**Background**

We supply survey equipment to firms that inspect harbour walls, dams, ship hulls and fish-farm nets. They want a compact inspection ROV, a tethered underwater vehicle with a camera, that two people can launch from a small boat. Much of what they inspect is steep or overhanging. They add tools of their own and service the vehicle themselves.

**Goals**

- Work at 100 m depth in fresh and sea water, sealed to IP68.
- Reach 1 m/s ahead in still water.
- Move sideways and vertically without turning, and hold 45 degrees of pitch or roll.
- Send full-HD video, with the view aimed 50 degrees up and down during the dive.
- Give 2,000 lumens of light, set by hand before the dive from 10 degrees down to 45 degrees up.
- Inspect for one hour at a quarter of full thrust with the lights on.
- Carry a tool that weighs 1 kg in water, and still float just buoyant and level.
- Allow a battery change on an open deck within ten minutes, with the electronics still sealed.

**Constraints**

- Overall size at most 550 mm long, 750 mm wide and 330 mm high.
- Mass at most 30 kg ready to dive. Two people lift it by its sides, with 150 N on each side.
- Our tethers carry data only, on one pair of wires. They end in an eight-pin wet-mate plug and a snap hook of 8 mm bar. The vehicle is hauled in by that hook with up to 400 N.
- It will bump into walls, so the propellers must be shielded.
- Volume is 100 vehicles a year. Processes and suppliers are open.

## Design

**What a dive asks for**

At 100 m the sea presses with 1.0 MPa. An open vehicle of this size shows the water about 0.15 m². With a drag coefficient of 1.2, 1 m/s takes ½ · 1000 · 1.2 · 0.15 · 1² = 90 N, plus the tether's drag. The structural loads are 150 N up on each side and 400 N aft on the tether. Places below are x to port, y aft and z up from the bottom of the side plates.

**Two housings under one float**

One long housing for electronics and battery would save seals. But the electronics, from dome to rear cap, take 378 mm, and a 214 mm pack behind them makes 592 mm, over the limit of 550. It would also open the electronics at every battery change. So there are two tubes: the control tube at z = 192 and the battery tube at z = 61.

The float sits on top and steel ballast on the floor. I estimate 24.8 litres displaced, 24.4 kg in fresh water, and a centre of buoyancy 53 mm above the centre of gravity. Holding 45 degrees then takes 24.4 · 9.81 · 0.053 · 0.71 = 9 N m.

**Eight thrusters, and where they fit**

Two upright thrusters side by side can roll the vehicle but not pitch it, so I use four. Set in wells through the float, each duct would remove about 1 litre, or 4 of the float's 10. Outside the side plates they cost width instead, which the brief allows, and gain a lever of 270 mm in roll.

Four level thrusters hang under the decks, toed in 30 degrees. At 45 degrees, with the guards in the same place, the motor tails would stand out through the side plates' windows by 9 mm. At 30 they stay 3 mm inside the plates, and more of the thrust points ahead.

Each motor gives 0.38 N m at 2,500 rpm, which is 100 W. With 70% of that in the jet, the 94.2 mm propeller makes (70 · √(2 · 1000 · 0.0068))^⅔ = 40 N. Running ahead, the front pair is reversed; at 70% thrust for that pair, the four give 2 · 40 · 1.7 · cos 30° = 118 N. The 90 N needed takes about 0.29 N m per motor. In pitch the uprights give 2 · 0.126 · (40 + 28) = 17 N m against the 9 needed, and in roll 37 N m.

**Keeping the water out of the motors**

A flooded motor needs no shaft seal, but its magnets and windings need a coating. This motor's air gap is 0.4 mm, so 0.2 mm of resin on each side would fill it. I keep the motors dry, behind two PTFE-lipped pressure seals with grease between them. They run on a renewable zirconia sleeve. A ring and a web back the seals down to a bore of 8.6 mm, so the pressure cannot push them inward.

Pressure drives the 8 mm sleeve inward with 50 N. With 40 N of thrust, the 626 front bearing carries 90 N, against a static rating of some 0.9 kN. The 6 mm shaft is 316, and a cross pin carries the torque into the hub.

**Housings for 100 m**

Both tubes are 6061 with 4 mm walls. The control tube sees 1.0 · 120 / (2 · 4) = 15 MPa, and 17 MPa at its thinner sealing lands. It would buckle only near 2 · 69,000 / 0.89 · (4 / 116)³ = 6 MPa of pressure. Every end has two radial O-rings. Hard anodising and a zinc anode on each housing resist the sea.

The battery's front lid screws in, so nobody handles loose screws on deck. A key between tube and floor takes the lid's torque. The rear caps carry cables, so they push in and are held by radial screws.

**A frame that weighs nothing in water**

Aluminium plates would need extra float to carry them. HDPE is slightly lighter than water and does not corrode. The plates are 14 mm thick, which leaves room for M5 and M6 screws in their edges. These screws draw on stainless cross dowels, since threads cut in HDPE would creep.

- **Wings:** these carry the lift and surround the upright thrusters. If only the two 11 mm strips beside the middle cut-out carried it, 150 N at 60 mm gives about 13 MPa. HDPE yields at about 25.
- **Tether anchor:** an 8 mm bar of 316 bolted to both decks. Between its inner screws, 400 · 160 / 4 = 16 N m on a 24 mm depth gives 21 MPa.

**Camera and lamps**

A servo tilts the camera 60 degrees each way behind an acrylic dome. The camera needs less than 0.005 N m, and the servo is rated for 0.06. The lens sees 80 degrees across and 50 in height, so at 50 degrees up the picture reaches 50 + 25 = 75 degrees. A whole float would hide everything above 63 degrees. It is therefore notched above the dome, 140 mm wide, which costs some 0.1 kg of lift. Each lamp pivots on one screw, and a second runs in a curved slot from 15 degrees down to 55 up. Disc springs keep both tight as the plate creeps.

**Making a hundred a year**

- **Plates:** routed from sheet. One side plate fits both sides, and one deck turned half round fits both.
- **Ducts, spiders and propellers:** eight per vehicle makes 800 a year, enough for moulds. They are glass-filled nylon. The duct and its guard are one moulding, whose core leaves through the inlet.
- **Housings, motor bodies and shafts:** turned. Thruster brackets are milled, and one bracket serves upright and level thrusters.
- **Float:** carved from rigid foam, with no mould.
- **Camera mount and cradle:** printed in nylon powder. The tray is laser-cut and bent.

Bought parts include motors, bearings, seals, dome, camera, servo, motor drivers, computer, modem, battery pack, connectors and cable penetrators.

**Power and cables**

The pack holds 22.2 V · 13.5 Ah = 300 Wh. Full thrust takes 8 · 6 A, or 1,070 W. A quarter of the thrust takes about an eighth of that, 133 W, and lamps and electronics add some 30 W. That gives 1.8 hours, or 1.5 from 80% of the charge.

Each motor driver is limited to 16 A. All eight starting together would draw 128 A, so the controller ramps them.

The thruster cables rise through keyholes in the decks. Each keyhole's 18 mm eye passes the 15.2 mm flange of a fitted penetrator. The cables run aft in channels under the float, away from the propellers, to the control tube's rear cap.

**Assembly and service**

The floor gets its ballast and battery housing first. Each side is built with its thrusters, lamp and cables, then joined to the floor and saddles. The tray is built on the rear cap, which two cleats hold to the decks. The control tube slides over it from the bow, then the float goes on, and the battery pack goes in last. For repair the tube comes off the same way, and no cable is disturbed.

With the front lid off, the pack slides in and plugs itself into a socket at the rear.

**Check against the brief**

- Size: met, 499 × 670 × 296 mm over the tether eye and wings. That leaves the bumpers 40 mm a side.
- Mass: met by estimate. It is about 21 kg bare, 24.4 with ten weights for fresh water and about 25 with twelve for the sea. To be weighed.
- Lift of 150 N a side: to be tested. The wings see 13 MPa and the saddles, squeezed between the decks, 14; the HDPE under the heads of the wing bolts is still to be proved.
- Tether pull of 400 N: met for a pull straight aft, at 21 MPa in the bar and 400 / (2 · 5 · 14) = 2.9 MPa in the HDPE if its inner two screws take it all. Pulled upward, the bar bends on its flat side, and the same 16 N m gives 16,000 / (24 · 8² / 6) = 63 MPa, or about 70 with the twist from the eye's reach, about a third of the yield of 316: to be tested, together with the decks that hold it. A 5 mm bar would see about 170 MPa, too little margin for a load hauled up beside a crew.
- Tether: met, with an eight-pin socket, a two-wire modem and a 14 mm eye.
- Depth and IP68: stresses are low; sealing is to be tested under pressure.
- Speed: to be tested; about 1.1 m/s expected before the drag of tether and bumpers and the loss of thrust at speed. At 1 m/s these may take 118 − 90 = 28 N together, and are still to be worked out.
- Sideways and vertical motion: met by the layout, with 2 · 40 · 1.7 · sin 30° = 68 N sideways and at least 4 · 28 = 112 N up or down. Holding 45 degrees: to be tested.
- Video and aim: met, with 1080p and a camera that turns 60 degrees each way. In the notch the float's edge lies 76 mm above the tilt axis and 12 mm ahead of it, or 81 degrees up, and at 50 degrees up the picture ends at 75.
- Light: the aim is met, from 15 degrees down to 55 up. The LEDs are rated at 2,400 lumens; what heat, reflectors and windows leave of that is to be measured against the 2,000.
- One hour: to be tested; 1.5 expected.
- Tool of 1 kg: three weights come off, each 0.33 kg in water, and the rest are shifted among 16 seats. Trim is to be tested.
- Battery change: electronics stay sealed, met; the time is to be tested.
- Shielded propellers: ducts and guards are there, but for a hard bump this is not met. The tips run only about 1 mm from the duct, and I estimate that they touch at some 200 N on its rim. A plumb wall meets the side plates or wings first, but one that leans over a wing by more than some 8 degrees meets the upright ducts. At 200 N, stopping from even 0.5 m/s takes at least ½ · 24.4 · 0.5² / 200 = 0.015 m, and more for the water that moves with the vehicle. That is far more than a duct can give. Before release the wings need bumpers that meet such a wall before the ducts do; their shape and drag are to be worked out, and the bump is to be tested.
- Volume: met with these processes.

The bumpers are not yet in the model.

Sixteen shaft seals wear, and a worn pair floods its motor. Their life at 1.0 MPa is to be tested, and an interval for renewing them set, before release. The weak spot I accept is a float that must come off before the electronics can be reached.

design.py (build123d, millimetres) builds the pieces and their assembly, and ends with product, the parts list, where each made piece names the folder of its shop programs. Its other words: bodies: what moves as one, the first standing still; joins: how the copies of a body hold; joints: a tree, each at 0 in the pose drawn; holds_by: the pair that keeps a setting, or hand, or load; stops: copies that meet at the end of a range; cables: drawn only; order: each copy with the way it comes from, and how far; show: about six seconds of the product at work; yearly: how many are made in a year; spec: the ratings, loads, sizes and flows of such a product; drives: what moves each axis; tools: tool points with their payload; balances: it walks, flies, swims or balances. Part 1 of 4:

FILE: design.py
"""An open-frame inspection vehicle with eight thrusters. x is to port, y aft, z up."""
import math

from build123d import *


# ---------------------------------------------------------------- frame
PLATE = 14  # every frame plate
EDGE = 1.2  # chamfer round the plates
INSIDE = 188  # centre line to a side plate
OUTSIDE = INSIDE + PLATE
LENGTH, HEIGHT = 480, 296
TOP_CORNER, BOTTOM_CORNER = 80, 62
UPPER_WINDOW = (82, 188, 205, 272)  # from and to along the plate, sill, head
MIDDLE_WINDOW = (42, 263)  # half width, head
LOWER_WINDOW = [(203, 70), (214, 134), (204, 146)]
SLOT_FROM, SLOT_TO, SLOT_Z, SLOT_HEIGHT = 22, 174, 44, 18
SPARE = 4  # accessory holes
TOP_ROW = (7, 57, 284)  # holes, pitch, height
LOW_ROW = (20, 21.5, 60)
POST_HOLE = (62, 231)
FLOOR_TOP, DECK_TOP, WING_TOP = 16, 185, 183
DECK_UNDER, WING_UNDER = DECK_TOP - PLATE, WING_TOP - PLATE
DECK_SCREWS = (-180, -60, 60, 180)
FLOOR_SCREWS = (-112, 112)
FLOOR_LENGTH = 292
FLOOR_WINDOW = (76, 172, 200)  # from and to across the floor, length
FLOOR_WINDOW_CORNERS = (72, 12)
FLOOR_SPARE = [(128, 120), (169, 132)]  # two holes in each corner hold a payload
DOWEL, DOWEL_HOLE, DOWEL_AT, DOWEL_REACH = (10, 12), 10.2, 14, 24  # a screw in a plate's edge draws on a cross dowel: its size, hole and distance from the edge, and the depth of the screw's hole
DECK_INNER = 66
DECK_END = [(DECK_INNER, 229), (79, 235), (126, 235), (141, 227), (143, 211), (INSIDE, 211)]
DECK_WAY, UPRIGHT_WAY = 10, (158, 72)  # the cables of a corner's two thrusters rise through one hole, out of the propellers' suction
GLAND_WAY = 18  # the two ways of a corner form a keyhole, whose eye passes a cable with its penetrator on
DECK_WINDOW_X, DECK_WINDOW_WIDTH, DECK_WINDOWS = 101, 42, [(0, 84), (96, 40), (-96, 40)]  # they lighten the deck beside the saddles: place and length of each
WING_REACH = 133
WING_TIP = [(4, 226), (89, 191), (WING_REACH, 146)]  # three points of the arc that ends a wing
WING_OPENING = 112
WING_CUTOUT = [(18, 46), (64, 59), (113, 46), (119, 0)]
CLEAT_LEG, CLEAT_WALL, CLEAT_LENGTH, CLEAT_HOLE = 20, 4, 20, 13
CLEATS = (-210, -70, 70, 210)  # the vehicle is lifted by its wings
CAP_CLEAT_X, CAP_CLEAT_PITCH, CAP_CLEAT_LENGTH = 62, 32, 48  # two more hold the rear cap, with tray and cables, while the control tube is drawn off forward
SADDLE_Y, SADDLE_END, SADDLE_ARM, SADDLE_RIM = 60, 108, 28, 16  # saddles and clamps
SADDLE_SCREW, CLAMP_SCREW = 96, 78
CLAMP_RIM, CLAMP_FOOT, CLAMP_GAP = 10, 14, 1
BATTERY_CLAMP_Y, BATTERY_CLAMP_SCREW = 130, 64
BALLAST, BALLAST_THREAD = (30, 30, 53), 14  # ten weights trim the vehicle level and just afloat in fresh water
BALLAST_X, BALLAST_FROM, BALLAST_PITCH, BALLAST_ROW = 62, -107, 32, 7  # a row of seats on each side of the battery
BALLAST_USED = (0, 1, 2, 3, 5)  # from the bow; in sea water the first six are filled
BALLAST_CORNER = (148, 122)  # a spare seat in each stern corner balances a payload
BALLAST_SEAT, SEAT_PLAY, SEAT_CORNER = 3, 0.3, 3.2  # the weights stand in recesses, whose walls keep them square and off the tube: depth, play, corners
SEAT_OPEN = 56  # this far from the middle, a row's recess is open to the window beside it
TUBE_KEY, KEY_Y, KEYWAY_DEPTH = (8, 40, 8), -80, 1.6  # a key between floor and battery tube takes the torque of the lid
KEY_PLAY, KEY_RUN_OUT = 0.2, 3.5  # its seats are wider by the first, and their round ends reach past it by the second
GUIDE_X, GUIDE_WIDTH, GUIDE_HEIGHT, GUIDE_WAY, GUIDE_SCREWS = 149, 42, 14, (22, 8), 32  # holds the cables in their lane while the float is lowered
ANCHOR_SHEET, ANCHOR_BAR, ANCHOR_Y, ANCHOR_SCREWS = 8, (216, 24), 220, (80, 98)  # tether anchor
ANCHOR_EYE, EYE_D, EYE_RIM = 25, 14, 7  # the tether's snap hook swings behind the float and the plug

# ---------------------------------------------------------------- float
FLOAT_HALF, SHOULDER_HALF = 137, 184
FLOAT_SIDE = [(230, DECK_TOP), (230, 239), (189, HEIGHT)]  # one end of the middle block, in y and z
SHOULDER_FRONT = [(155, DECK_TOP), (155, 229), (124, 265)]  # set back for the lamps
SHOULDER_REAR = [(205, DECK_TOP), (205, 229), (179, 265)]
FLOAT_ROUND, FLOAT_BLEND, ARCH_ROUND = 5, 10.5, 3
ARCH_R, ARCH_Z = 72, 196
VIEW_WIDTH, VIEW_END, VIEW_CORNER = 140, 182, 10  # ahead of VIEW_END the float is open above the dome, and leaves the picture clear at 50 degrees up
STUD_X, STUD_Y, STUD_LENGTH, STUD_BELOW = 110, 133, 126, 10
STUD_WASHER, STUD_POCKET = 1.6, (16, 9)  # a nut on each side of the deck holds a stud
RECESS_D, RECESS_DEPTH, RECESS_ROUND, STUD_HOLE = 28, 21, 3, 10
CAP_D, CAP_HEIGHT, CAP_ROUND, CAP_THREAD = 16.8, 21, 2, 14
CAP_HEXAGON = (17, 9)  # for a socket spanner, low in the recess
CHANNEL_X, CHANNEL_Y, CHANNEL_HEIGHT, CHANNEL_CORNER = (126, 172), (-142, 194), 36, 10.5  # the cables run aft under each shoulder
CHANNEL_TURN = 162  # from here they cross into the arch, where the air escapes
LAMP_WAY = 16  # leads a lamp's cable into the channel at any tilt
FOOT_POCKET = (22, 16, 24)  # for a foot of a tube clamp: width, reach past its screw, height

# ---------------------------------------------------------------- thruster: z runs to the guard, x to the bracket's foot
DUCT_LENGTH, OUTLET_D, INLET_D, THROAT_D = 57, 100, 105.5, 96
DUCT_SEAM, DUCT_FLARE = 6, 0.4  # the spider's ring forms the inlet lip
GUARD_DEPTH, GUARD_D, GUARD_ROOT, GUARD_TIP, SPOKES = 10, 50, 2.2, 1.7, 6
DUCT_SCREW_R, STRUT_ANGLES = 50.4, (30, 90, 150, 210, 270, 330)  # a strut in line with each spoke, and a screw at each strut
SPIDER_HUB, STRUT, LIP_NOTCH = 49, 3.6, (5.4, 2.2)
SLEEVE_R, VANE_TOP = 14.3, 18  # the struts are deep vanes on a sleeve round the nose, to bear a knock on the duct
VANE_END, VANE_LEAD, VANE_PLAY = 13, 0.8, 0.05  # their ends pilot the duct in its throat: height, lead-in and play
MOTOR_D, MOTOR_BORE = 45, 40.05
NOSE_D, NOSE_TOP, SHOULDER_Z, MOTOR_END, MOTOR_TAIL = 24, 19, 2, -70, -88
HUB_SCREW_R, HUB_SCREW_ANGLES = 17.5, (0, 120, 240)
TRACK = (8, 18)  # the seals run on a hard, polished sleeve
TRACK_RING_Z, TRACK_GROOVE = 17, (1.4, 4.4)  # an O-ring seals the sleeve on the shaft: place, and its groove's width and root
INNER_SEAL, INNER_SEAL_Z, SEAL, SEAL_Z, SEAL_WIDTH = 16, 4.5, 18, 13, 5  # two lip seals; the chamber between the two is packed with waterproof grease
SEAL_BACKING, BEARING_RELIEF = 8.6, (14, 0.5)  # both are backed down to this bore, the inner one by a web that is relieved over the bearing
SUPPORT_D, SUPPORT = 17.85, 2  # and the outer one by a ring on a step of the nose
CIRCLIP, CIRCLIP_GROOVE = 1, (20, 1.1)  # DIN 472 for a bore of 19
FRONT_BEARING, FRONT_BEARING_Z = (6, 19, 6), -4  # 626
REAR_BEARING, REAR_BEARING_Z = (6, 15, 5), -60  # 696
WAVE_HEIGHT = 0.6
STATOR_D, STATOR_BORE, STACK, STACK_TOP, WINDING = 40, 25.5, 30, -16, 3.6
ROTOR_BORE, AIR_GAP = 8, 0.4
SHAFT_D, JOURNAL, SHAFT_COLLAR, SHAFT_TIP = 5.98, 6.002, 10, 50.5  # the bearings sit on j5 journals, and slide freely over the rest
CAP_SPIGOT_TOP, CAP_RING_Z, CAP_SCREW_Z, CAP_SCREW_ANGLES = -54, (-57.5, -61), -66, (60, 180, 300)
CAP_PLAY = 0.12  # as turned, on diameter; land, grooves and register are anodised with the rest, which leaves 0.07
MOTOR_ANODE, MOTOR_ANODE_THREAD = (20, 5), 8.5  # a zinc disc on a bare seat under each tail
PORT_X, PORT_Z = 21, -78.5
TROUGH, WIRE_SLOT = (13.5, 8, 8), (12, 10, 5)  # the phases' joints and their slack lie below the rotor: radius, width, depth; and their way out: place, length, width
PROP_D, PROP_PITCH, BLADES = 94.2, 70, 3  # the tips run 1 mm from the throat
PROP_FROM, PROP_TO, PROP_HUB, PROP_BORE = 21, 43, 15, 6.1
PIN_Z, PIN, PIN_SLOT = 23, (2, 10), (10.3, 2.1, 3.5)  # the drive pin, and the slot in the hub that keeps it captive
HUB_WASHER = 1  # the nut, at 1.5 N m, clamps the hub between two washers, and through the sleeve the front bearing; the pin takes only torque
NUT_THREAD = 8  # the shaft reaches through the nut's nylon ring
BLADE_ROWS = [(4.5, 4.5, 3.6), (15, 12, 3.1), (26, 17, 2.4), (37, 20, 1.8), (48, 20, 1.4)]  # radius, half width, and thickness square to the chord
BLADE_EDGE, BLADE_FILLET = 0.9, 1.5
STAND_OFF, RING_D, ARM_WIDTH, ARM = 68, 49, 30, 10  # bracket
ARM_Z = (-35, -64)
BRACKET_WINDOW, BRACKET_POST, BRACKET_CORNER, SLIT = (38, 61, 21), (46, 53), 4.2, 2.5
PINCH_X, PINCH_SEAT = 30, 12.5
UPRIGHT_Y, UPRIGHT_Z = 126, 226
LEVEL_GUARD, TOE = (94, 206), 30  # centre of a level thruster's guard, and its angle to the keel

# ---------------------------------------------------------------- housings: z runs forward, y up
HULL_Z, HULL_D, HULL_BORE, HULL_LAND = 192, 120, 112, 113
HULL_FRONT, HULL_REAR = -165, 135
COLLAR_D, COLLAR, PLUG, PLUG_BORE = 130, 12, 24, 92
PLUG_RINGS, PLUG_SCREW_AT, PLUG_SCREW_ANGLES = (13, 19), 6, (45, 135, 225, 315)
CORD, RING_GROOVE = 2.5, (3.3, 2)  # radial O-rings, stretched 2.5% and squeezed 18%
SEAL_PLAY = 0.16  # as turned, on diameter; lands, grooves and registers are hard anodised with the rest, which leaves 0.1
PRY_STEP, PRY_HEIGHT = 0.45, 2  # two slots under a collar take a screwdriver's blade, which bears on the tube's end
MOUTH_STEP, MOUTH_DEPTH = 0.7, 8.7  # a tube's mouth is wider than its land, so that the O-rings pass the screws' holes without touching
DOME_R, DOME_WALL, DOME_SKIRT, DOME_RIM_D, DOME_RIM = 51, 3.5, 3, 112, 4
DOME_RING, DOME_SCREW_R, DOME_SCREWS = 7, 60.5, 6
DOME_GROOVE = (52, 2.7, 1.55)  # radius, width, depth
PORT_R = 39
PORTS = {name: (round(PORT_R * side * math.cos(math.radians(a)), 1), round(PORT_R * math.sin(math.radians(a)), 1))
         for side, hand in ((1, "port"), (-1, "starboard"))
         for name, a in ((f"{hand} lamp", 75), (f"{hand} rear upright", 45), (f"{hand} rear level", 15), (f"{hand} front level", -15), (f"{hand} front upright", -45), (f"{hand} supply", -75))}
PORTS |= {"tether": (0, 18), "vent": (-18.5, 7), "depth": (18.5, 7), "tool": (19, -11)}
PORT_D, PORT_THREAD, PORT_HEAD = 10, 6, 16  # M10 x 1
SOCKET_PORTS, SOCKET_D, SOCKET_THREAD = ("tether", "charge"), 12, 10  # these two are M12 x 1, for bulkhead connectors
SOCKET_NOSE, SOCKET_LOCK = (16, 24), 12  # a connector's body, and the thread on it for a locking sleeve
BATTERY_D, BATTERY_BORE, BATTERY_LAND, BATTERY_HALF = 90, 82, 83, 147
BATTERY_Z = FLOOR_TOP + BATTERY_D / 2
LID_D, LID, LID_SPIGOT, LID_BORE, LID_THREAD, LID_PITCH = 94, 14, 32, 62, 86, 1.5
LID_THREAD_AT, LID_RINGS = (3, 12), (20.5, 26)
THREAD_ALLOWANCE = 0.12  # lid and tube are each cut this much slacker on diameter, for the hard anodising of their threads, which run in silicone grease
LID_FLOOR, LID_MOUTH = 12, 15.5
BATTERY_SCREW_ANGLES = (0, 180)  # the rear cap carries cables, so it is pushed in and not turned
SPANNER_R, SPANNER_ANGLE = 22, -40  # for a two-pin key with a T-handle, which turns in line with the tube, between the ducts
BATTERY_PORTS = {"port supply": (10.1, 19), "starboard supply": (-10.1, 19), "switch": (-22, 2), "vent": (22, 2), "charge": (0, -6)}
HULL_ANODE, BATTERY_ANODE, ANODE = (0, -8), (0, -31), (20, 10)  # each housing has its own
PACK_D, PACK_LENGTH, CUSHION = 81, 214, (BATTERY_BORE, 58, 11)  # the lid squeezes the cushion by 3 mm, and so holds the pack in its socket
PACK_PLUG, PACK_PLUG_Z, PACK_HANDLE = (32, 11, 18), 13, (50, 30, 6)  # the pack goes in through the lid's mouth, its handle level, and plugs itself in
PACK_SOCKET, SOCKET_FLANGE, SOCKET_SCREW_X = (38, 17, 23), (52, 3), 22.5
SOCKET_PLATE, SOCKET_PLATE_SCREW = 8, 35.2  # it carries that socket across the cap's pocket
SOCKET_PLATE_EDGES = (-16, 26)  # it is only a bridge: over and under it, gas from round the pack has an open way to the cap's relief valve
SOCKET_PLATE_SUNK = 0.8  # keeps its screws' heads off the pack's holder

# ---------------------------------------------------------------- electronics, from the control tube's axis
TRAY_TOP, TRAY_SHEET, TRAY_WIDTH, TRAY_FROM, TRAY_TO = -4, 3, 100, -133, 98
TONGUE, TRAY_LIP, TRAY_DROP = 28, 50, 24
TRAY_REAR_SCREWS, TRAY_FRONT_SCREWS = [(-8, -20), (8, -20)], [(-16, -20), (16, -20)]
TRAY_WINDOW = (27, 84, 26)  # place, width, length
TRAY_WAY = (40, -85, 12)  # two ways for leads, each with a grommet: place and diameter
STACK_HOLES = [(x, y) for x in (-24.5, 24.5) for y in (-55, 3)]  # 58 x 49, the single-board computer's pattern
POWER_HOLES = [(x, y) for x in (-39, 39) for y in (-66, -26)]
BOARD, BOARD_CORNER, BOARD_HOLE, LOW_POST, HIGH_POST = 1.6, 3, 2.7, 6, 20
COMPUTER, COMPUTER_Y = (56, 85), -36
CONTROL_BOARD, CONTROL_Y = (56, 90), -36
POWER_BOARD, POWER_Y = (88, 74), -42
CONTROL_PLUGS = {"port drivers": (11, 36), "starboard drivers": (-11, 36), "port lamp": (21, 26), "starboard lamp": (-21, 26), "depth": (0, 27),
                 "computer": (-20, -38), "servo": (20, -38), "leak": (8, -38), "supply": (-6, -38), "current": (-22, 6)}
POWER_PLUGS = {"plus": (-10.1, 0), "minus": (10.1, 0), "control": (-24, -32), "modem": (-6, -32), "tool": (12, -32), "current": (28, -32)}
TERMINAL_PITCH, TERMINAL_Y = 5.08, 31
DRIVER, DRIVER_X, DRIVER_Y = (18, 34, 6), (11, 33), 65
MODEM, MODEM_Y = (60, 34, 12), -104  # under the tray, so that 45 mm are free ahead of the computer's sockets
TILT_Y, TILT_RANGE = -170, 60
MOUNT_D, MOUNT_DISC, SERVO_ARM, PIVOT_ARM = 111, 4, 7.5, 4
SERVO_X = 26.6
SERVO_CASE, SERVO_EARS, SERVO_EAR_PITCH, SERVO_EAR = (22.8, 12.2), 32.3, 27.8, 2.5
SERVO_UP, SERVO_DOWN, SERVO_AXIS, SERVO_COLLAR, SPLINE = 6.8, 15.9, 6.1, (11.6, 4), (4.8, 3)
CRADLE_HALF, CRADLE_WALL, CRADLE_BACK, CRADLE_HEIGHT = 15.4, 3, (9, 15), 26
HORN_SEAT, HORN_THREAD = 11.2, 4.2  # a screw draws the cradle onto the spline
CAMERA_BOARD, CAMERA_HOLES, CAMERA_AT = 24, 19, 6

# ---------------------------------------------------------------- lamp: z is the beam, from the pivot; x runs to the side plate
LAMP_X, LAMP_PIVOT, LAMP_ARM, LAMP_RANGE = 162, (-195, 213), 21, (-15, 55)
LAMP_D, LAMP_BACK, LAMP_FRONT, LAMP_FLAT, LAMP_FLAT_TO = 42, -8, 31, 16, 26.5
LAMP_BARREL, LAMP_STEP = 36, 22  # the body is slimmer behind its flange
WINDOW_D, WINDOW, LED_POCKET, LED_FLOOR = 32, 3, 24, 24.5
LED_BOARD, LED, REFLECTOR_PLAY = 16, (7, 1), 0.2  # a white reflector centres the LED's board in that pocket
LAMP_ROOM_X, LAMP_ROOM = -3, [(14.5, 15), (12, 20)]  # the driver's room is bored from behind, beside the tilt screws: diameter and z of each step
LED_DRIVER, GLAND_D, GLAND_PITCH, GLAND_THREAD = (14, 11), 16, 1.5, 7  # the driver goes in through the gland's thread and is bedded on the step
LED_LEADS, LED_LEAD_HOLE = [(-6, 2.5), (-6, -2.5)], 2.5  # its two leads pass the floor and notches in the board, and are soldered on its face
LAMP_GROOVE = (14, 2.1, 1.2)  # the window's seal
BEZEL_D, BEZEL, BEZEL_BORE, BEZEL_SCREW_R, BEZEL_EAR = 41, 3, 29, 18.5, 3.4
FOOT_WIDTH, LAMP_WASHER = 10, 0.4  # a disc spring, drawn flat, keeps each screw tight as the plate creeps

PITCH = {2.5: 0.45, 3: 0.5, 4: 0.7, 5: 0.8, 6: 1, 10: 1}
CLEAR = {2.5: 2.9, 3: 3.4, 4: 4.5, 5: 5.5, 6: 6.6}
M5_WASHER = 1
PILOT = 1.75  # for thread-forming screws of 2.2
SINK = {2.5: 5.6, 3: 6.72, 4: 8.96, 5: 11.2}  # ISO 10642 heads
UP, DOWN = (Align.CENTER, Align.CENTER, Align.MIN), (Align.CENTER, Align.CENTER, Align.MAX)
SIDES = (1, -1)


def at(origin, z_dir=(0, 0, 1), x_dir=None):
    return Location(Plane(origin=origin, x_dir=x_dir, z_dir=z_dir))


def polar(r, degrees):
    return r * math.cos(math.radians(degrees)), r * math.sin(math.radians(degrees))


def radial(r, z, angles):
    """Places round the z axis that look outward."""
    return [at((*polar(r, a), z), (*polar(1, a), 0), (0, 0, 1)) for a in angles]


def both_ends(points):
    """An outline's points for +y, followed by their mirror images."""
    return [*points, *[(x, -y) for x, y in reversed(points)]]


def corners(sketch, points):
    return [v for v in sketch.vertices() if any(math.dist((v.X, v.Y), p) < 0.01 for p in points)]


def section(points):
    """Half a turned piece, as radius and z."""
    with BuildSketch(Plane.XZ) as half:
        Polygon(*points, align=None)
    return half.sketch


def face_groove(z, r, width, depth):
    return section([(r - width / 2, z), (r - width / 2, z - depth), (r + width / 2, z - depth), (r + width / 2, z)])


def drilled(d, depth):
    Cylinder(d / 2, depth, align=DOWN, mode=Mode.SUBTRACT)


def tapped(m, depth):
    drilled(m, depth)
    drilled(m - PITCH[m], depth + 2 * PITCH[m])


def countersunk(m, depth, sunk=0.1):
    drilled(CLEAR[m], depth)
    top = SINK[m] / 2 + sunk
    Cone(0, top, top, align=DOWN, mode=Mode.SUBTRACT)


def hexagon(flats, z, height):
    with BuildSketch(Plane.XY.offset(z)) as six:
        RegularPolygon(flats / 2, 6, major_radius=False)
    extrude(six.sketch, height)


def pry_slots(register, turn=0):
    with PolarLocations(register + PRY_STEP, 2, turn):
        Box(COLLAR, COLLAR_D, PRY_HEIGHT, align=(Align.MIN, Align.CENTER, Align.MIN), mode=Mode.SUBTRACT)


def port_holes(ports):
    """The ports of a cap, seen from outside, by their threads' diameters."""
    return {d: [(-x, y) for name, (x, y) in ports.items() if (name in SOCKET_PORTS) == (d == SOCKET_D)] for d in (PORT_D, SOCKET_D)}


def dowel_places(edge_holes):
    return [spot(place, z=-DOWEL_AT)[:2] for place in edge_holes]


def grooves(r, places, width, depth):
    """Points of an outer profile that runs toward +z."""
    return [p for z in sorted(places) for p in ((r, z - width / 2), (r - depth, z - width / 2), (r - depth, z + width / 2), (r, z + width / 2))]


def break_edges(part, thickness, size=EDGE, longer=80):
    chamfer([e for f in part.faces().filter_by(Plane.XY) if abs(f.center().Z - thickness / 2) > thickness / 2 - 0.01
             for w in f.wires() if w.length > longer for e in w.edges()], size)


# ================================================================ places
SIDE_PLATES = [at((x, 0, 0), (1, 0, 0), (0, 1, 0)) for x in (INSIDE, -OUTSIDE)]
HANDS = [Rot(0, 0, 0), Rot(0, 0, 180)]  # port, starboard
UPRIGHTS = [at((s * (OUTSIDE + STAND_OFF), e * UPRIGHT_Y, UPRIGHT_Z), (0, 0, 1), (-s, 0, 0)) for s in SIDES for e in (-1, 1)]
LEVELS = [at((s * LEVEL_GUARD[0], e * LEVEL_GUARD[1], DECK_UNDER - STAND_OFF), (-s * polar(1, TOE)[1], e * polar(1, TOE)[0], 0), (0, 0, 1)) * Pos(0, 0, -DUCT_LENGTH)
          for s in SIDES for e in (-1, 1)]
THRUSTERS = UPRIGHTS + LEVELS
THRUSTER_NAMES = [f"{hand} {end} {kind}" for kind in ("upright", "level") for hand in ("port", "starboard") for end in ("front", "rear")]
RIGHT_HANDED, LEFT_HANDED = (0, 3, 4, 7), (1, 2, 5, 6)
LAMPS = [at((s * LAMP_X, *LAMP_PIVOT), (0, -1, 0), (s, 0, 0)) for s in SIDES]
AXIS = Pos(0, 0, HULL_Z)
TILT = AXIS * Pos(0, TILT_Y, 0)
SERVO = TILT * at((SERVO_X, 0, 0), (-1, 0, 0), (0, -1, 0))
POWER = AXIS * at((0, POWER_Y, TRAY_TOP - TRAY_SHEET - LOW_POST), (0, 0, -1), (-1, 0, 0))
CONTROL = AXIS * Pos(0, CONTROL_Y, TRAY_TOP + LOW_POST + BOARD + HIGH_POST)


def spot(place, x=0, y=0, z=0):
    return tuple(round(v, 3) for v in (place * Pos(x, y, z)).position)


def under(x, y, z):
    return at((x, y, z), (0, 0, -1))


def forward(y, z):
    return at((0, y, z), (0, -1, 0), (1, 0, 0))


def aft(y, z):
    return at((0, y, z), (0, 1, 0), (-1, 0, 0))


# ================================================================ frame
def side_plate_outline():
    with BuildSketch() as outline:
        Rectangle(LENGTH, HEIGHT, align=(Align.CENTER, Align.MIN))
        fillet(outline.vertices().group_by(Axis.Y)[-1], TOP_CORNER)
        fillet(outline.vertices().group_by(Axis.Y)[0], BOTTOM_CORNER)
        near, far, sill, head = UPPER_WINDOW
        for e in SIDES:
            with BuildSketch(mode=Mode.SUBTRACT) as window:
                with Locations((e * (near + far) / 2, (sill + head) / 2)):
                    Rectangle(far - near, head - sill)
                fillet(corners(window, [(e * far, head)]), 58)
                fillet(corners(window, [(e * near, head)]), 20)
                fillet(corners(window, [(e * near, sill), (e * far, sill)]), 6)
            with Locations((e * (SLOT_FROM + SLOT_TO) / 2, SLOT_Z)):
                RectangleRounded(SLOT_TO - SLOT_FROM, SLOT_HEIGHT, 8, mode=Mode.SUBTRACT)
        with Locations((0, (sill + MIDDLE_WINDOW[1]) / 2)):
            RectangleRounded(2 * MIDDLE_WINDOW[0], MIDDLE_WINDOW[1] - sill, 20, mode=Mode.SUBTRACT)
        with BuildSketch(mode=Mode.SUBTRACT) as window:
            Polygon(*LOWER_WINDOW, *[(-y, z) for y, z in reversed(LOWER_WINDOW)], align=None)
            fillet(window.vertices(), 6)
    return outline.sketch


def lamp_slot():
    play = math.degrees((CLEAR[4] - 4) / 2 / LAMP_ARM)  # the screw meets the slot's ends at the ends of the lamp's range
    with BuildSketch() as slot:
        SlotArc(CenterArc(LAMP_PIVOT, LAMP_ARM, 180 - LAMP_RANGE[1] + play, LAMP_RANGE[1] - LAMP_RANGE[0] - 2 * play, mode=Mode.PRIVATE), CLEAR[4])
    return slot.sketch


SIDE_PLATE_HOLES = {
    SPARE: [((k - (n - 1) / 2) * pitch, z) for n, pitch, z in (TOP_ROW, LOW_ROW) for k in range(n)] + [(e * POST_HOLE[0], POST_HOLE[1]) for e in SIDES],
    CLEAR[4]: [LAMP_PIVOT],
    CLEAR[5]: [(y, DECK_TOP - PLATE / 2) for y in DECK_SCREWS] + [(y, WING_UNDER - CLEAT_HOLE) for y in CLEATS] + [(e * UPRIGHT_Y, UPRIGHT_Z + z) for e in SIDES for z in ARM_Z],
    CLEAR[6]: [(y, FLOOR_TOP - PLATE / 2) for y in FLOOR_SCREWS],
}


def make_side_plate():
    with BuildPart() as plate:
        extrude(side_plate_outline(), PLATE, dir=(0, 0, 1))
        break_edges(plate, PLATE)
        extrude(lamp_slot(), PLATE, dir=(0, 0, 1), mode=Mode.SUBTRACT)
        for d, places in SIDE_PLATE_HOLES.items():
            with Locations(*places):
                Hole(d / 2)
    return plate.part


def wing_outline():
    tip, _, shoulder = WING_TIP
    with BuildSketch() as outline:
        with BuildLine():
            for e in SIDES:
                ThreePointArc(*[(x, e * y) for x, y in WING_TIP])
            Line(shoulder, (shoulder[0], -shoulder[1]))
            Polyline(tip, (0, tip[1]), (0, -tip[1]), (tip[0], -tip[1]))
        make_face()
        fillet(corners(outline, both_ends([shoulder])), 40)
        with Locations(*[(STAND_OFF, e * UPRIGHT_Y) for e in SIDES]):
            Circle(WING_OPENING / 2, mode=Mode.SUBTRACT)
        with BuildSketch(mode=Mode.SUBTRACT) as cutout:
            root, side, corner, crown = WING_CUTOUT
            with BuildLine():
                for e in SIDES:
                    ThreePointArc(*[(x, e * y) for x, y in (root, side, corner)])
                ThreePointArc(corner, crown, (corner[0], -corner[1]))
                Line(root, (root[0], -root[1]))
            make_face()
            fillet(cutout.vertices(), 8)
    return outline.sketch


WING_NOTCH = (-2, 6)  # centre and radius of the reliefs for the deck screws' heads


def make_wing():
    with BuildPart() as wing:
        extrude(wing_outline(), PLATE, dir=(0, 0, 1))
        break_edges(wing, PLATE)
        with Locations(*[(WING_NOTCH[0], y) for y in DECK_SCREWS]):
            Hole(WING_NOTCH[1])
        with Locations(*[(CLEAT_HOLE, y) for y in CLEATS]):
            Hole(CLEAR[5] / 2)
    return wing.part


def cleat_holes(z):
    return [at((CLEAT_HOLE, 0, z), (0, -1, 0)), at((0, CLEAT_HOLE, z), (-1, 0, 0))]


def angle_cleat(length, holes):
    """A length of angle, with a hole in each leg at each z of holes."""
    with BuildPart() as cleat:
        with BuildSketch():
            Rectangle(CLEAT_LEG, CLEAT_WALL, align=Align.MIN)
            Rectangle(CLEAT_WALL, CLEAT_LEG, align=Align.MIN)
        extrude(amount=length / 2, both=True)
        for z, d in holes.items():
            with Locations(*cleat_holes(z)):
                drilled(d, CLEAT_WALL)
    return cleat.part


WING_CLEAT = (CLEAT_LENGTH, {0: CLEAR[5]})
CAP_CLEAT = (CAP_CLEAT_LENGTH, {CAP_CLEAT_PITCH / 2: CLEAR[5], -CAP_CLEAT_PITCH / 2: CLEAR[4]})  # drilled in both legs, it fits either side


def make_wing_cleat():
    return angle_cleat(*WING_CLEAT)


def make_cap_cleat():
    return angle_cleat(*CAP_CLEAT)


LEVEL_WAY = spot(LEVELS[1], z=PORT_Z)[:2]  # over the motor's penetrator


def deck_outline():
    with BuildSketch() as outline:
        Polygon(*reversed(both_ends(DECK_END)), align=None)
        fillet(corners(outline, both_ends(DECK_END[:-1])), 6)
        for y, length in DECK_WINDOWS:
            with Locations((DECK_WINDOW_X, y)):
                RectangleRounded(DECK_WINDOW_WIDTH, length, 10, mode=Mode.SUBTRACT)
        for eye, end in zip(both_ends([UPRIGHT_WAY]), both_ends([LEVEL_WAY])):
            SlotCenterPoint((Vector(eye) + Vector(end)) / 2, end, DECK_WAY, mode=Mode.SUBTRACT)
            with Locations(eye):
                Circle(GLAND_WAY / 2, mode=Mode.SUBTRACT)
    return outline.sketch


CAP_FACE = HULL_REAR + COLLAR
CAP_CLEAT_BOLT = (CAP_CLEAT_X + CAP_CLEAT_PITCH / 2, CAP_FACE + CLEAT_HOLE)
DECK_SUNK = [spot(t, z=z)[:2] for t in LEVELS[:2] for z in ARM_Z] + both_ends([(SADDLE_SCREW, SADDLE_Y), CAP_CLEAT_BOLT, *[(x, ANCHOR_Y) for x in ANCHOR_SCREWS]])
DECK_EDGE = [at((INSIDE, y, PLATE / 2), (1, 0, 0)) for y in DECK_SCREWS]
GUIDE_HOLES = [(GUIDE_X + s * GUIDE_SCREWS / 2, 0) for s in SIDES]
DECK_HOLES = {CLEAR[4]: GUIDE_HOLES, CLEAR[5]: both_ends([(CLAMP_SCREW, SADDLE_Y)]), CLEAR[6]: both_ends([(STUD_X, STUD_Y)]), DOWEL_HOLE: dowel_places(DECK_EDGE)}


def make_deck():
    with BuildPart() as deck:
        extrude(deck_outline(), PLATE, dir=(0, 0, 1))
        break_edges(deck, PLATE, longer=0)
        with Locations(*[(*p, PLATE) for p in DECK_SUNK]):
            countersunk(5, PLATE)
        for d, places in DECK_HOLES.items():
            with Locations(*places):
                Hole(d / 2)
        with Locations(*DECK_EDGE):
            drilled(CLEAR[5], DOWEL_REACH)
    return deck.part


def floor_outline():
    near, far, length = FLOOR_WINDOW
    with BuildSketch() as outline:
        Rectangle(2 * INSIDE, FLOOR_LENGTH)
        with GridLocations(near + far, 0, 2, 1):
            Rectangle(far - near, length, mode=Mode.SUBTRACT)
        for x, r in zip((near, far), FLOOR_WINDOW_CORNERS):
            fillet(corners(outline, both_ends([(x, length / 2), (-x, length / 2)])), r)
    return outline.sketch


BALLAST_ROWS = [[(s * BALLAST_X, BALLAST_FROM + k * BALLAST_PITCH) for k in range(BALLAST_ROW)] for s in SIDES]
BALLAST_FITTED = [row[k] for row in BALLAST_ROWS for k in BALLAST_USED]
BATTERY_CLAMP_SCREWS = [(s * BATTERY_CLAMP_SCREW, e * BATTERY_CLAMP_Y) for e in (-1, 1) for s in SIDES]
FLOOR_SUNK = [at((*p, 0), (0, 0, -1)) for p in (*BALLAST_ROWS[0], *BALLAST_ROWS[1], *[(s * BALLAST_CORNER[0], BALLAST_CORNER[1]) for s in SIDES], *BATTERY_CLAMP_SCREWS)]
FLOOR_EDGE = [at((s * INSIDE, y, PLATE / 2), (s, 0, 0)) for s in SIDES for y in FLOOR_SCREWS]
FLOOR_HOLES = {SPARE: both_ends([(s * x, y) for s in SIDES for x, y in FLOOR_SPARE]), DOWEL_HOLE: dowel_places(FLOOR_EDGE)}
KEY_SEAT = TUBE_KEY[2] - KEYWAY_DEPTH
SEAT_WIDTH, SEAT_LENGTH, ROW_LENGTH = BALLAST[0] + SEAT_PLAY, BALLAST[1] + SEAT_PLAY + 2 * SEAT_CORNER, (BALLAST_ROW - 1) * BALLAST_PITCH
SEATS = [(s * x, y, length) for s in SIDES for x, y, length in (  # on each side: the row, its opening to the window, and the stern corner
    (BALLAST_X, BALLAST_FROM + ROW_LENGTH / 2, ROW_LENGTH + SEAT_LENGTH), (BALLAST_X + SEAT_WIDTH / 2 - SEAT_CORNER, 0, 2 * SEAT_OPEN), (*BALLAST_CORNER, SEAT_LENGTH))]


def ballast_seats():
    with BuildSketch() as seats:
        for x, y, length in SEATS:
            with Locations((x, y)):
                RectangleRounded(SEAT_WIDTH, length, SEAT_CORNER)
    return seats.sketch


def keyway():
    with BuildSketch() as slot:
        SlotOverall(TUBE_KEY[1] + 2 * KEY_RUN_OUT, TUBE_KEY[0] + KEY_PLAY, rotation=90)
    return slot.sketch


def make_tube_key():
    with BuildPart() as key:
        Box(*TUBE_KEY, align=UP)
    return key.part


def make_floor():
    seats, slot = ballast_seats(), keyway()
    with BuildPart() as floor:
        extrude(floor_outline(), PLATE, dir=(0, 0, 1))
        break_edges(floor, PLATE)
        extrude(Pos(0, 0, PLATE) * seats, BALLAST_SEAT, dir=(0, 0, -1), mode=Mode.SUBTRACT)
        extrude(Pos(0, KEY_Y, PLATE) * slot, KEY_SEAT, dir=(0, 0, -1), mode=Mode.SUBTRACT)
        with Locations(*FLOOR_SUNK):
            countersunk(5, PLATE)
        for d, places in FLOOR_HOLES.items():
            with Locations(*places):
                Hole(d / 2)
        with Locations(*FLOOR_EDGE):
            drilled(CLEAR[6], DOWEL_REACH)
    return floor.part


SADDLE_FACE = DECK_UNDER - HULL_Z  # the face that lies under the decks, from the tube's axis
SADDLE_EDGE = [at((s * x, SADDLE_FACE, PLATE / 2), (0, 1, 0)) for s in SIDES for x in (SADDLE_SCREW, CLAMP_SCREW)]


def saddle_outline():
    with BuildSketch() as outline:
        Circle(HULL_D / 2 + SADDLE_RIM)
        with Locations((0, SADDLE_FACE)):
            Rectangle(2 * SADDLE_END, SADDLE_ARM, align=(Align.CENTER, Align.MAX))
            Rectangle(2 * SADDLE_END, HULL_D, align=(Align.CENTER, Align.MIN), mode=Mode.SUBTRACT)
        fillet(outline.vertices().filter_by_position(Axis.Y, SADDLE_FACE - SADDLE_ARM - 0.1, SADDLE_FACE - SADDLE_ARM + 0.1), 6)
        Circle(HULL_D / 2, mode=Mode.SUBTRACT)
    return outline.sketch


def make_saddle():
    with BuildPart() as saddle:
        extrude(saddle_outline(), PLATE, dir=(0, 0, 1))
        with Locations(*dowel_places(SADDLE_EDGE)):
            Hole(DOWEL_HOLE / 2)
        with Locations(*SADDLE_EDGE):
            drilled(CLEAR[5], DOWEL_REACH)
    return saddle.part


def arch_outline(bore, base, screw):
    """A clamp that spans a tube and stands on two feet, base below the tube's axis."""
    with BuildSketch() as outline:
        Circle(bore / 2 + CLAMP_RIM)
        Rectangle(bore + 2 * CLAMP_RIM, bore, align=(Align.CENTER, Align.MAX))
        with Locations((0, -base)):
            Rectangle(2 * screw + 16, CLAMP_FOOT, align=(Align.CENTER, Align.MIN))
            Rectangle(3 * bore, 2 * bore, align=(Align.CENTER, Align.MAX), mode=Mode.SUBTRACT)
        fillet([v for v in outline.vertices() if abs(v.Y - CLAMP_FOOT + base) < 0.01], 3.2)
        Circle(bore / 2, mode=Mode.SUBTRACT)
        Rectangle(bore, bore, align=(Align.CENTER, Align.MAX), mode=Mode.SUBTRACT)
    return outline.sketch


TUBE_CLAMP = (HULL_D, HULL_Z - DECK_TOP - CLAMP_GAP, CLAMP_SCREW)
BATTERY_CLAMP = (BATTERY_D, BATTERY_D / 2 - CLAMP_GAP, BATTERY_CLAMP_SCREW)


def arch_clamp(bore, base, screw):
    with BuildPart() as clamp:
        extrude(arch_outline(bore, base, screw), PLATE, dir=(0, 0, 1))
        with Locations(*[at((s * screw, -base, PLATE / 2), (0, -1, 0)) for s in SIDES]):
            drilled(CLEAR[5], CLAMP_FOOT + 1)
    return clamp.part


def make_tube_clamp():
    return arch_clamp(*TUBE_CLAMP)


def make_battery_clamp():
    return arch_clamp(*BATTERY_CLAMP)


def guide_outline():
    with BuildSketch() as outline:
        Rectangle(GUIDE_WIDTH, GUIDE_HEIGHT, align=(Align.CENTER, Align.MIN))
        RectangleRounded(GUIDE_WAY[0], 2 * GUIDE_WAY[1], 3.2, mode=Mode.SUBTRACT)
    return outline.sketch


def make_cable_guide():
    with BuildPart() as guide:
        extrude(guide_outline(), PLATE, dir=(0, 0, 1))
        with Locations(*[at((s * GUIDE_SCREWS / 2, 0, PLATE / 2), (0, -1, 0)) for s in SIDES]):
            drilled(CLEAR[4], GUIDE_HEIGHT)
    return guide.part


def make_ballast():
    with BuildPart() as ballast:
        Box(*BALLAST, align=UP)
        with Locations(at((0, 0, 0), (0, 0, -1))):
            tapped(5, BALLAST_THREAD)
    return ballast.part


def bent(width, sheet, y, up, reach):
    """A flange and its bend on a sheet whose underside is z = 0: its outer face stands at y, and it rises (up = 1) or hangs by reach."""
    way = math.copysign(1, y)
    centre = (y - 2 * way * sheet, sheet / 2 + 1.5 * up * sheet)
    quarter = (Align.MIN if way > 0 else Align.MAX, Align.MAX if up > 0 else Align.MIN)
    with BuildPart(mode=Mode.PRIVATE) as flange:
        with BuildSketch(Plane.YZ):
            with Locations(centre):
                Circle(2 * sheet)
                Circle(sheet, mode=Mode.SUBTRACT)
                Rectangle(3 * sheet, 3 * sheet, align=quarter, mode=Mode.INTERSECT)
            with Locations((y - way * sheet / 2, centre[1] + up * (reach - 2 * sheet) / 2)):
                Rectangle(sheet, reach - 2 * sheet)
        extrude(amount=width / 2, both=True)
    return flange.part


ANCHOR_Z = DECK_UNDER - ANCHOR_SHEET
ANCHOR_HOLES = [(s * x, 0) for s in SIDES for x in ANCHOR_SCREWS]


def anchor_outline():
    lug, edge = EYE_D / 2 + EYE_RIM, ANCHOR_BAR[1] / 2
    with BuildSketch() as outline:
        RectangleRounded(*ANCHOR_BAR, 4)
        Rectangle(2 * lug, ANCHOR_EYE, align=(Align.CENTER, Align.MIN))
        fillet(corners(outline, [(s * lug, edge) for s in SIDES]), 10)
        with Locations((0, ANCHOR_EYE)):
            Circle(lug)
            Circle(EYE_D / 2, mode=Mode.SUBTRACT)
        with Locations(*ANCHOR_HOLES):
            Circle(CLEAR[5] / 2, mode=Mode.SUBTRACT)
    return outline.sketch


def make_tether_anchor():
    with BuildPart() as anchor:
        extrude(anchor_outline(), ANCHOR_SHEET, dir=(0, 0, 1))
    return anchor.part


# ================================================================ float
def foam_block(front, rear, half):
    with BuildPart(mode=Mode.PRIVATE) as block:
        with BuildSketch(Plane.YZ):
            Polygon(*rear, *[(-y, z) for y, z in reversed(front)], align=None)
        extrude(amount=half, both=True)
        fillet([e for e in block.edges() if e.center().Z > DECK_TOP + 1], FLOAT_ROUND)
    return block.part


STUDS = [(s * STUD_X, e * STUD_Y) for s in SIDES for e in (-1, 1)]


def float_skin():
    """Rigid closed-cell foam under a polyurethane coat."""
    with BuildPart() as skin:
        add(foam_block(FLOAT_SIDE, FLOAT_SIDE, FLOAT_HALF))
        add(foam_block(SHOULDER_FRONT, SHOULDER_REAR, SHOULDER_HALF))
        fillet([e for e in skin.edges() if abs(abs(e.center().X) - FLOAT_HALF) < 0.01 and -SHOULDER_FRONT[0][0] - 1 < e.center().Y < SHOULDER_REAR[0][0] + 1
                and DECK_TOP + 1 < e.center().Z < SHOULDER_FRONT[2][1] + 1], FLOAT_BLEND)
        with BuildSketch(Plane.XZ):
            with Locations((0, ARCH_Z)):
                Circle(ARCH_R)
                Rectangle(2 * ARCH_R, 2 * ARCH_R, align=(Align.CENTER, Align.MAX))
        extrude(amount=LENGTH, both=True, mode=Mode.SUBTRACT)
        mouth = [e for e in skin.edges() if abs(e.center().Y) > FLOAT_SIDE[2][0] and e.center().Z > DECK_TOP + 1
                 and all(math.hypot(p.X, max(p.Z - ARCH_Z, 0)) < ARCH_R + 0.01 for p in (e @ 0, e @ 0.5, e @ 1))]
        fillet(mouth, ARCH_ROUND)
    return skin.part


def channel_plan():
    """Both cable channels, and the way across the arch that joins them."""
    (inner, outer), (front, rear) = CHANNEL_X, CHANNEL_Y
    half = [(outer, rear), (outer, front), (inner, front), (inner, CHANNEL_TURN)]
    with BuildSketch() as plan:
        Polygon(*[(-x, y) for x, y in half], *reversed(half), align=None)
        fillet(plan.vertices(), CHANNEL_CORNER)
    return plan.sketch


def view_notch():
    with BuildSketch() as notch:
        with Locations((0, -VIEW_END)):
            RectangleRounded(VIEW_WIDTH, VIEW_WIDTH, VIEW_CORNER, align=(Align.CENTER, Align.MAX))
    return notch.sketch


def float_pockets():
    """The small pockets in the underside, each as its plan, width and height."""
    width, reach, height = FOOT_POCKET
    front, rear = -SHOULDER_FRONT[0][0] - LAMP_WAY, CHANNEL_Y[0] + 1.5 * LAMP_WAY
    return [*[(Pos(s * LAMP_X, (front + rear) / 2) * SlotOverall(rear - front, LAMP_WAY, rotation=90, mode=Mode.PRIVATE), LAMP_WAY, CHANNEL_HEIGHT) for s in SIDES],
            *[(Pos(s * CLAMP_SCREW, e * SADDLE_Y) * SlotOverall(2 * reach, width, mode=Mode.PRIVATE), width, height) for s in SIDES for e in SIDES],
            *[(Pos(*p) * Circle(STUD_POCKET[0] / 2, mode=Mode.PRIVATE), *STUD_POCKET) for p in STUDS]]


def make_float():
    pockets = float_pockets()
    with BuildPart() as foam:
        add(float_skin())
        with Locations(*[(*p, HEIGHT) for p in STUDS]):
            drilled(RECESS_D, RECESS_DEPTH)
            drilled(STUD_HOLE, HEIGHT)
        fillet([e for e in foam.edges().filter_by(GeomType.CIRCLE) if abs(e.radius - RECESS_D / 2) < 0.01 and e.center().Z > HEIGHT - 1], RECESS_ROUND)
        extrude(Pos(0, 0, DECK_TOP) * channel_plan(), CHANNEL_HEIGHT, dir=(0, 0, 1), mode=Mode.SUBTRACT)
        extrude(Pos(0, 0, DECK_TOP) * view_notch(), HEIGHT, dir=(0, 0, 1), mode=Mode.SUBTRACT)
        for plan, _, height in pockets:
            extrude(Pos(0, 0, DECK_TOP) * plan, height, dir=(0, 0, 1), mode=Mode.SUBTRACT)
    return foam.part

def make_float_cap():
    with BuildPart() as cap:
        Cylinder(CAP_D / 2, CAP_HEIGHT, align=UP)
        fillet(cap.edges().sort_by(Axis.Z)[-1], CAP_ROUND)
        hexagon(CAP_HEXAGON[0], 0, CAP_HEXAGON[1])
        with Locations(at((0, 0, 0), (0, 0, -1))):
            tapped(6, CAP_THREAD)
    return cap.part


# ================================================================ thruster
GUARD_Z = DUCT_LENGTH - GUARD_DEPTH
DUCT_WALL = [(THROAT_D / 2 + DUCT_FLARE, DUCT_SEAM), (INLET_D / 2, DUCT_SEAM), (OUTLET_D / 2, DUCT_LENGTH), (THROAT_D / 2 + 0.3, DUCT_LENGTH), (THROAT_D / 2, GUARD_Z)]
DUCT_SCREWS = [polar(DUCT_SCREW_R, a) for a in STRUT_ANGLES]
DUCT_PILOT = (PILOT, 6.4)


def make_duct():
    ring = GUARD_D / 2 - GUARD_TIP / 2
    with BuildPart() as duct:
        revolve(section(DUCT_WALL), Axis.Z)
        revolve(section([(ring - GUARD_ROOT / 2, GUARD_Z), (ring + GUARD_ROOT / 2, GUARD_Z), (ring + GUARD_TIP / 2, DUCT_LENGTH), (ring - GUARD_TIP / 2, DUCT_LENGTH)]), Axis.Z)
        with BuildSketch(*[Plane(p) for p in radial(ring, GUARD_Z, [(k + 0.5) * 360 / SPOKES for k in range(SPOKES)])]):
            Polygon((0, -GUARD_ROOT / 2), (GUARD_DEPTH, -GUARD_TIP / 2), (GUARD_DEPTH, GUARD_TIP / 2), (0, GUARD_ROOT / 2), align=None)
        extrude(amount=THROAT_D / 2 + 0.8 - ring)
        with Locations((0, 0, GUARD_Z)), PolarLocations(THROAT_D / 2 - 0.6, SPOKES, 180 / SPOKES):
            Cone(2, 1.75, GUARD_DEPTH, align=UP)  # pads where the spokes meet the rim
        with Locations(*[at((*p, DUCT_SEAM), (0, 0, -1)) for p in DUCT_SCREWS]):
            drilled(*DUCT_PILOT)
    return duct.part


HUB_SCREWS = [polar(HUB_SCREW_R, a) for a in HUB_SCREW_ANGLES]


def make_spider():
    inner, outer, draft = THROAT_D / 2 + DUCT_FLARE, INLET_D / 2, 0.1
    lip, pilot = (outer - inner) / 2 - draft, inner - VANE_PLAY
    vane_edge = [(SLEEVE_R + 1, VANE_TOP), (pilot - draft - VANE_LEAD, VANE_END), (pilot - draft, VANE_END - VANE_LEAD), (pilot, DUCT_SEAM)]
    with BuildPart() as spider:
        with BuildSketch(Plane.XZ):
            with BuildLine():
                Polyline((inner + draft, lip), (inner, DUCT_SEAM), (outer, DUCT_SEAM), (outer - draft, lip))
                ThreePointArc((outer - draft, lip), ((inner + outer) / 2, 0), (inner + draft, lip))
            make_face()
            Polygon((NOSE_D / 2 + 0.1, DUCT_SEAM), (NOSE_D / 2 + 0.2, SHOULDER_Z), (MOTOR_D / 2 + 0.15, SHOULDER_Z), (MOTOR_D / 2 + 0.4, 0), (SPIDER_HUB / 2 - draft, 0),
                    (SPIDER_HUB / 2, DUCT_SEAM), (SLEEVE_R, DUCT_SEAM), (SLEEVE_R - 2 * draft, VANE_TOP), (NOSE_D / 2 + 0.25, VANE_TOP), align=None)
        revolve(axis=Axis.Z)
        with BuildSketch(*[Plane(p) for p in radial(SLEEVE_R - 1, 0, STRUT_ANGLES)]):
            Polygon((DUCT_SEAM, -STRUT / 2), (VANE_TOP, -STRUT / 3), (VANE_TOP, STRUT / 3), (DUCT_SEAM, STRUT / 2), align=None)
        extrude(amount=DUCT_SCREW_R - SLEEVE_R)
        revolve(section([*vane_edge, (outer, DUCT_SEAM), (outer, VANE_TOP)]), Axis.Z, mode=Mode.SUBTRACT)
        with BuildSketch(*[Plane(p) for p in radial(SPIDER_HUB / 2 - 0.8, 0, STRUT_ANGLES)]):
            Polygon((DUCT_SEAM, -STRUT / 2), (DUCT_SEAM, STRUT / 2), (0.5, STRUT / 4), (0.5, -STRUT / 4), align=None)
        extrude(amount=DUCT_SCREW_R - SPIDER_HUB / 2)
        with Locations(*[(*p, 0) for p in DUCT_SCREWS]):
            Cylinder(LIP_NOTCH[0] / 2, LIP_NOTCH[1], align=UP, mode=Mode.SUBTRACT)
            Hole(2.4 / 2)
        with Locations(*HUB_SCREWS):
            Hole(CLEAR[3] / 2)
    return spider.part


def blade_chord(r, half):
    """Height of a blade's edges over and under its middle."""
    return PROP_PITCH / (2 * math.pi) * math.atan2(half, r)


BLADE_Z = (PROP_FROM + PROP_TO) / 2


def propeller_blade():
    with BuildPart(mode=Mode.PRIVATE) as blade:
        for r, half, thick in BLADE_ROWS:
            rise = blade_chord(r, half)
            high = thick * math.hypot(half, rise) / half
            with BuildSketch(Plane.YZ.offset(r)):
                with BuildLine():
                    for e in SIDES:
                        ThreePointArc((-half, BLADE_Z - rise + e * BLADE_EDGE / 2), (0, BLADE_Z + e * high / 2), (half, BLADE_Z + rise + e * BLADE_EDGE / 2))
                        Line((e * half, BLADE_Z + e * rise - BLADE_EDGE / 2), (e * half, BLADE_Z + e * rise + BLADE_EDGE / 2))
                make_face()
        loft()
        Cylinder(PROP_D / 2, PROP_TO, align=UP, mode=Mode.INTERSECT)
    return blade.part


def bladed_hub(taper=0):
    """The blades, blended into a hub whose radius grows by taper toward the nut and shrinks by as much toward the motor."""
    blade, r = propeller_blade(), PROP_HUB / 2
    with BuildPart(mode=Mode.PRIVATE) as rotor:
        with PolarLocations(0, BLADES):
            add(blade)
        revolve(section([(0, PROP_FROM), (r - taper, PROP_FROM), (r + taper, PROP_TO), (0, PROP_TO)]), Axis.Z)
        fillet([e for e in rotor.edges().filter_by(GeomType.LINE, reverse=True)
                if all(math.hypot(p.X, p.Y) < r + 0.5 and PROP_FROM + 0.5 < p.Z < PROP_TO - 0.5 for p in (e @ 0, e @ 1))], BLADE_FILLET)
    return rotor.part


def make_propeller_right():
    blades = bladed_hub()  # the mould drafts the hub both ways from the blades
    with BuildPart() as propeller:
        add(blades)
        with Locations((0, 0, PROP_FROM)):
            Box(*PIN_SLOT, align=UP, mode=Mode.SUBTRACT)
        Hole(PROP_BORE / 2)
    return propeller.part


def make_propeller_left():
    return mirror(make_propeller_right(), Plane.XZ)


BEARING_TOP = FRONT_BEARING_Z + FRONT_BEARING[2]
TRACK_TOP = BEARING_TOP + TRACK[1]
MOTOR_WALL_Z, FRONT_SEAT = -10, FRONT_BEARING[1] + 0.006  # H6: the ring slides in, and lies between its shoulder and the circlip
MOTOR_LAND, LAND_Z = 40.4, -49  # the stator and its glue pass the sealing land without touching
MOTOR_MOUTH, MOUTH_Z = 41, -63.7  # and the O-rings the screws' holes
HOUSING_OUTSIDE = [(MOTOR_D / 2 - 0.4, MOTOR_END), (MOTOR_D / 2, MOTOR_END + 0.4), (MOTOR_D / 2, SHOULDER_Z - 0.5), (MOTOR_D / 2 - 0.5, SHOULDER_Z),
                   (NOSE_D / 2, SHOULDER_Z), (NOSE_D / 2, NOSE_TOP - 1.5), (NOSE_D / 2 - 1.5, NOSE_TOP)]
SUPPORT_Z, WEB_Z = SEAL_Z - SUPPORT, BEARING_TOP + BEARING_RELIEF[1]
HOUSING_SEAL_BORE = [(SEAL / 2 + 0.3, NOSE_TOP), (SEAL / 2, SEAL_Z + SEAL_WIDTH), (SEAL / 2, SUPPORT_Z), (INNER_SEAL / 2 + 0.25, SUPPORT_Z), (INNER_SEAL / 2, SUPPORT_Z - 1),
                     (INNER_SEAL / 2, INNER_SEAL_Z)]
HOUSING_WEB = [(SEAL_BACKING / 2, INNER_SEAL_Z), (SEAL_BACKING / 2, WEB_Z), (BEARING_RELIEF[0] / 2, WEB_Z)]
HOUSING_BORE = [(BEARING_RELIEF[0] / 2, BEARING_TOP), (FRONT_SEAT / 2, BEARING_TOP), (FRONT_SEAT / 2, FRONT_BEARING_Z - 3), (10.2, FRONT_BEARING_Z - 4), (10.2, MOTOR_WALL_Z),
                (19, MOTOR_WALL_Z), (19, STACK_TOP), (MOTOR_BORE / 2, STACK_TOP), (MOTOR_BORE / 2, LAND_Z + 1), (MOTOR_LAND / 2, LAND_Z), (MOTOR_LAND / 2, MOUTH_Z + 1.2),
                (MOTOR_MOUTH / 2, MOUTH_Z), (MOTOR_MOUTH / 2, MOTOR_END + 0.3), (MOTOR_MOUTH / 2 + 0.3, MOTOR_END)]
HUB_THREAD, CAP_SCREW_THREAD = 7, 5.1


def make_motor_housing():
    with BuildPart() as housing:
        revolve(section([*HOUSING_OUTSIDE, *HOUSING_SEAL_BORE, *HOUSING_WEB, *HOUSING_BORE]), Axis.Z)
        with Locations((0, 0, FRONT_BEARING_Z)):
            drilled(*CIRCLIP_GROOVE)
        with Locations(*[(*p, SHOULDER_Z) for p in HUB_SCREWS]):
            tapped(3, HUB_THREAD)
        with Locations(*radial(MOTOR_D / 2, CAP_SCREW_Z, CAP_SCREW_ANGLES)):
            countersunk(2.5, 4, 0.2)
    return housing.part


def make_seal_support():
    with BuildPart() as support:
        Cylinder(SUPPORT_D / 2, SUPPORT, align=UP)
        Hole(SEAL_BACKING / 2)
    return support.part


CAP_SPIGOT_R, CAP_REGISTER_R, CAP_GROOVE, TAIL_ROUND = (MOTOR_LAND - CAP_PLAY) / 2, (MOTOR_MOUTH - CAP_PLAY) / 2, (2.1, 1.2), 3
REAR_SEAT = REAR_BEARING[1] + 0.012  # G6, greased: the ring floats on the wave washer, and the cap lifts off it
CAP_OUTSIDE = [(MOTOR_D / 2, MOTOR_END - 0.4), (MOTOR_D / 2 - 0.4, MOTOR_END), (CAP_REGISTER_R, MOTOR_END), (CAP_REGISTER_R, MOUTH_Z - 0.5), (CAP_SPIGOT_R, MOUTH_Z + 0.5),
               (CAP_SPIGOT_R, CAP_SPIGOT_TOP - 1), (CAP_SPIGOT_R - 0.5, CAP_SPIGOT_TOP)]
CAP_BORE = [(REAR_SEAT / 2 + 0.4, CAP_SPIGOT_TOP), (REAR_SEAT / 2, CAP_SPIGOT_TOP - 0.4), (REAR_SEAT / 2, REAR_BEARING_Z - WAVE_HEIGHT),
            (5.5, REAR_BEARING_Z - WAVE_HEIGHT), (5.5, REAR_BEARING_Z - 4)]
PORT_TAP, PORT_DRILL = 7.5, 12


def wire_slot():
    with BuildSketch() as slot:
        with Locations((WIRE_SLOT[0], 0)):
            SlotOverall(*WIRE_SLOT[1:], rotation=90)
    return slot.sketch


def make_motor_cap():
    with BuildPart() as cap:
        revolve(section([(0, MOTOR_TAIL), (MOTOR_D / 2, MOTOR_TAIL), *CAP_OUTSIDE[:-2], *grooves(CAP_SPIGOT_R, CAP_RING_Z, *CAP_GROOVE), *CAP_OUTSIDE[-2:], *CAP_BORE, (0, CAP_BORE[-1][1])]), Axis.Z)
        fillet(cap.edges().filter_by(GeomType.CIRCLE).sort_by(Axis.Z)[0], TAIL_ROUND)
        with Locations((PORT_X, 0, MOTOR_END)):  # a flat seat for the penetrator
            Box(MOTOR_D, MOTOR_D, MOTOR_D, align=(Align.MIN, Align.CENTER, Align.MAX), mode=Mode.SUBTRACT)
        with Locations(*radial(PORT_X, PORT_Z, [0])):
            drilled(10, PORT_TAP)
            drilled(9, PORT_DRILL)
        revolve(face_groove(CAP_SPIGOT_TOP, *TROUGH), Axis.Z, mode=Mode.SUBTRACT)
        extrude(Pos(0, 0, PORT_Z) * wire_slot(), CAP_SPIGOT_TOP - PORT_Z, dir=(0, 0, 1), mode=Mode.SUBTRACT)
        with Locations(*radial(CAP_REGISTER_R, CAP_SCREW_Z, CAP_SCREW_ANGLES)):
            tapped(2.5, CAP_SCREW_THREAD)
        with Locations(under(0, 0, MOTOR_TAIL)):
            tapped(4, MOTOR_ANODE_THREAD)
    return cap.part


ROTOR_TOP, ROTOR_LENGTH = STACK_TOP + 2, STACK + 4
SHAFT_END, SHAFT_SHOULDER, ROTOR_SEAT = REAR_BEARING_Z - 1, REAR_BEARING_Z + REAR_BEARING[2], ROTOR_BORE - 0.04
SHAFT_RELIEF = (39, 41, 3.9)
SHAFT_REAR = [(JOURNAL / 2 - 0.4, SHAFT_END), (JOURNAL / 2, SHAFT_END + 0.4), (JOURNAL / 2, SHAFT_SHOULDER), (ROTOR_SEAT / 2 - 0.3, SHAFT_SHOULDER), (ROTOR_SEAT / 2, SHAFT_SHOULDER + 0.3),
              (ROTOR_SEAT / 2, ROTOR_TOP), (SHAFT_COLLAR / 2, ROTOR_TOP)]
SHAFT_FRONT = [(SHAFT_COLLAR / 2, FRONT_BEARING_Z), (JOURNAL / 2, FRONT_BEARING_Z), (JOURNAL / 2, BEARING_TOP - 0.5), (SHAFT_D / 2, BEARING_TOP), (SHAFT_D / 2, SHAFT_RELIEF[0] - 1.5),
               (2.5, SHAFT_RELIEF[0]), (2.5, SHAFT_TIP - 0.6), (1.9, SHAFT_TIP)]
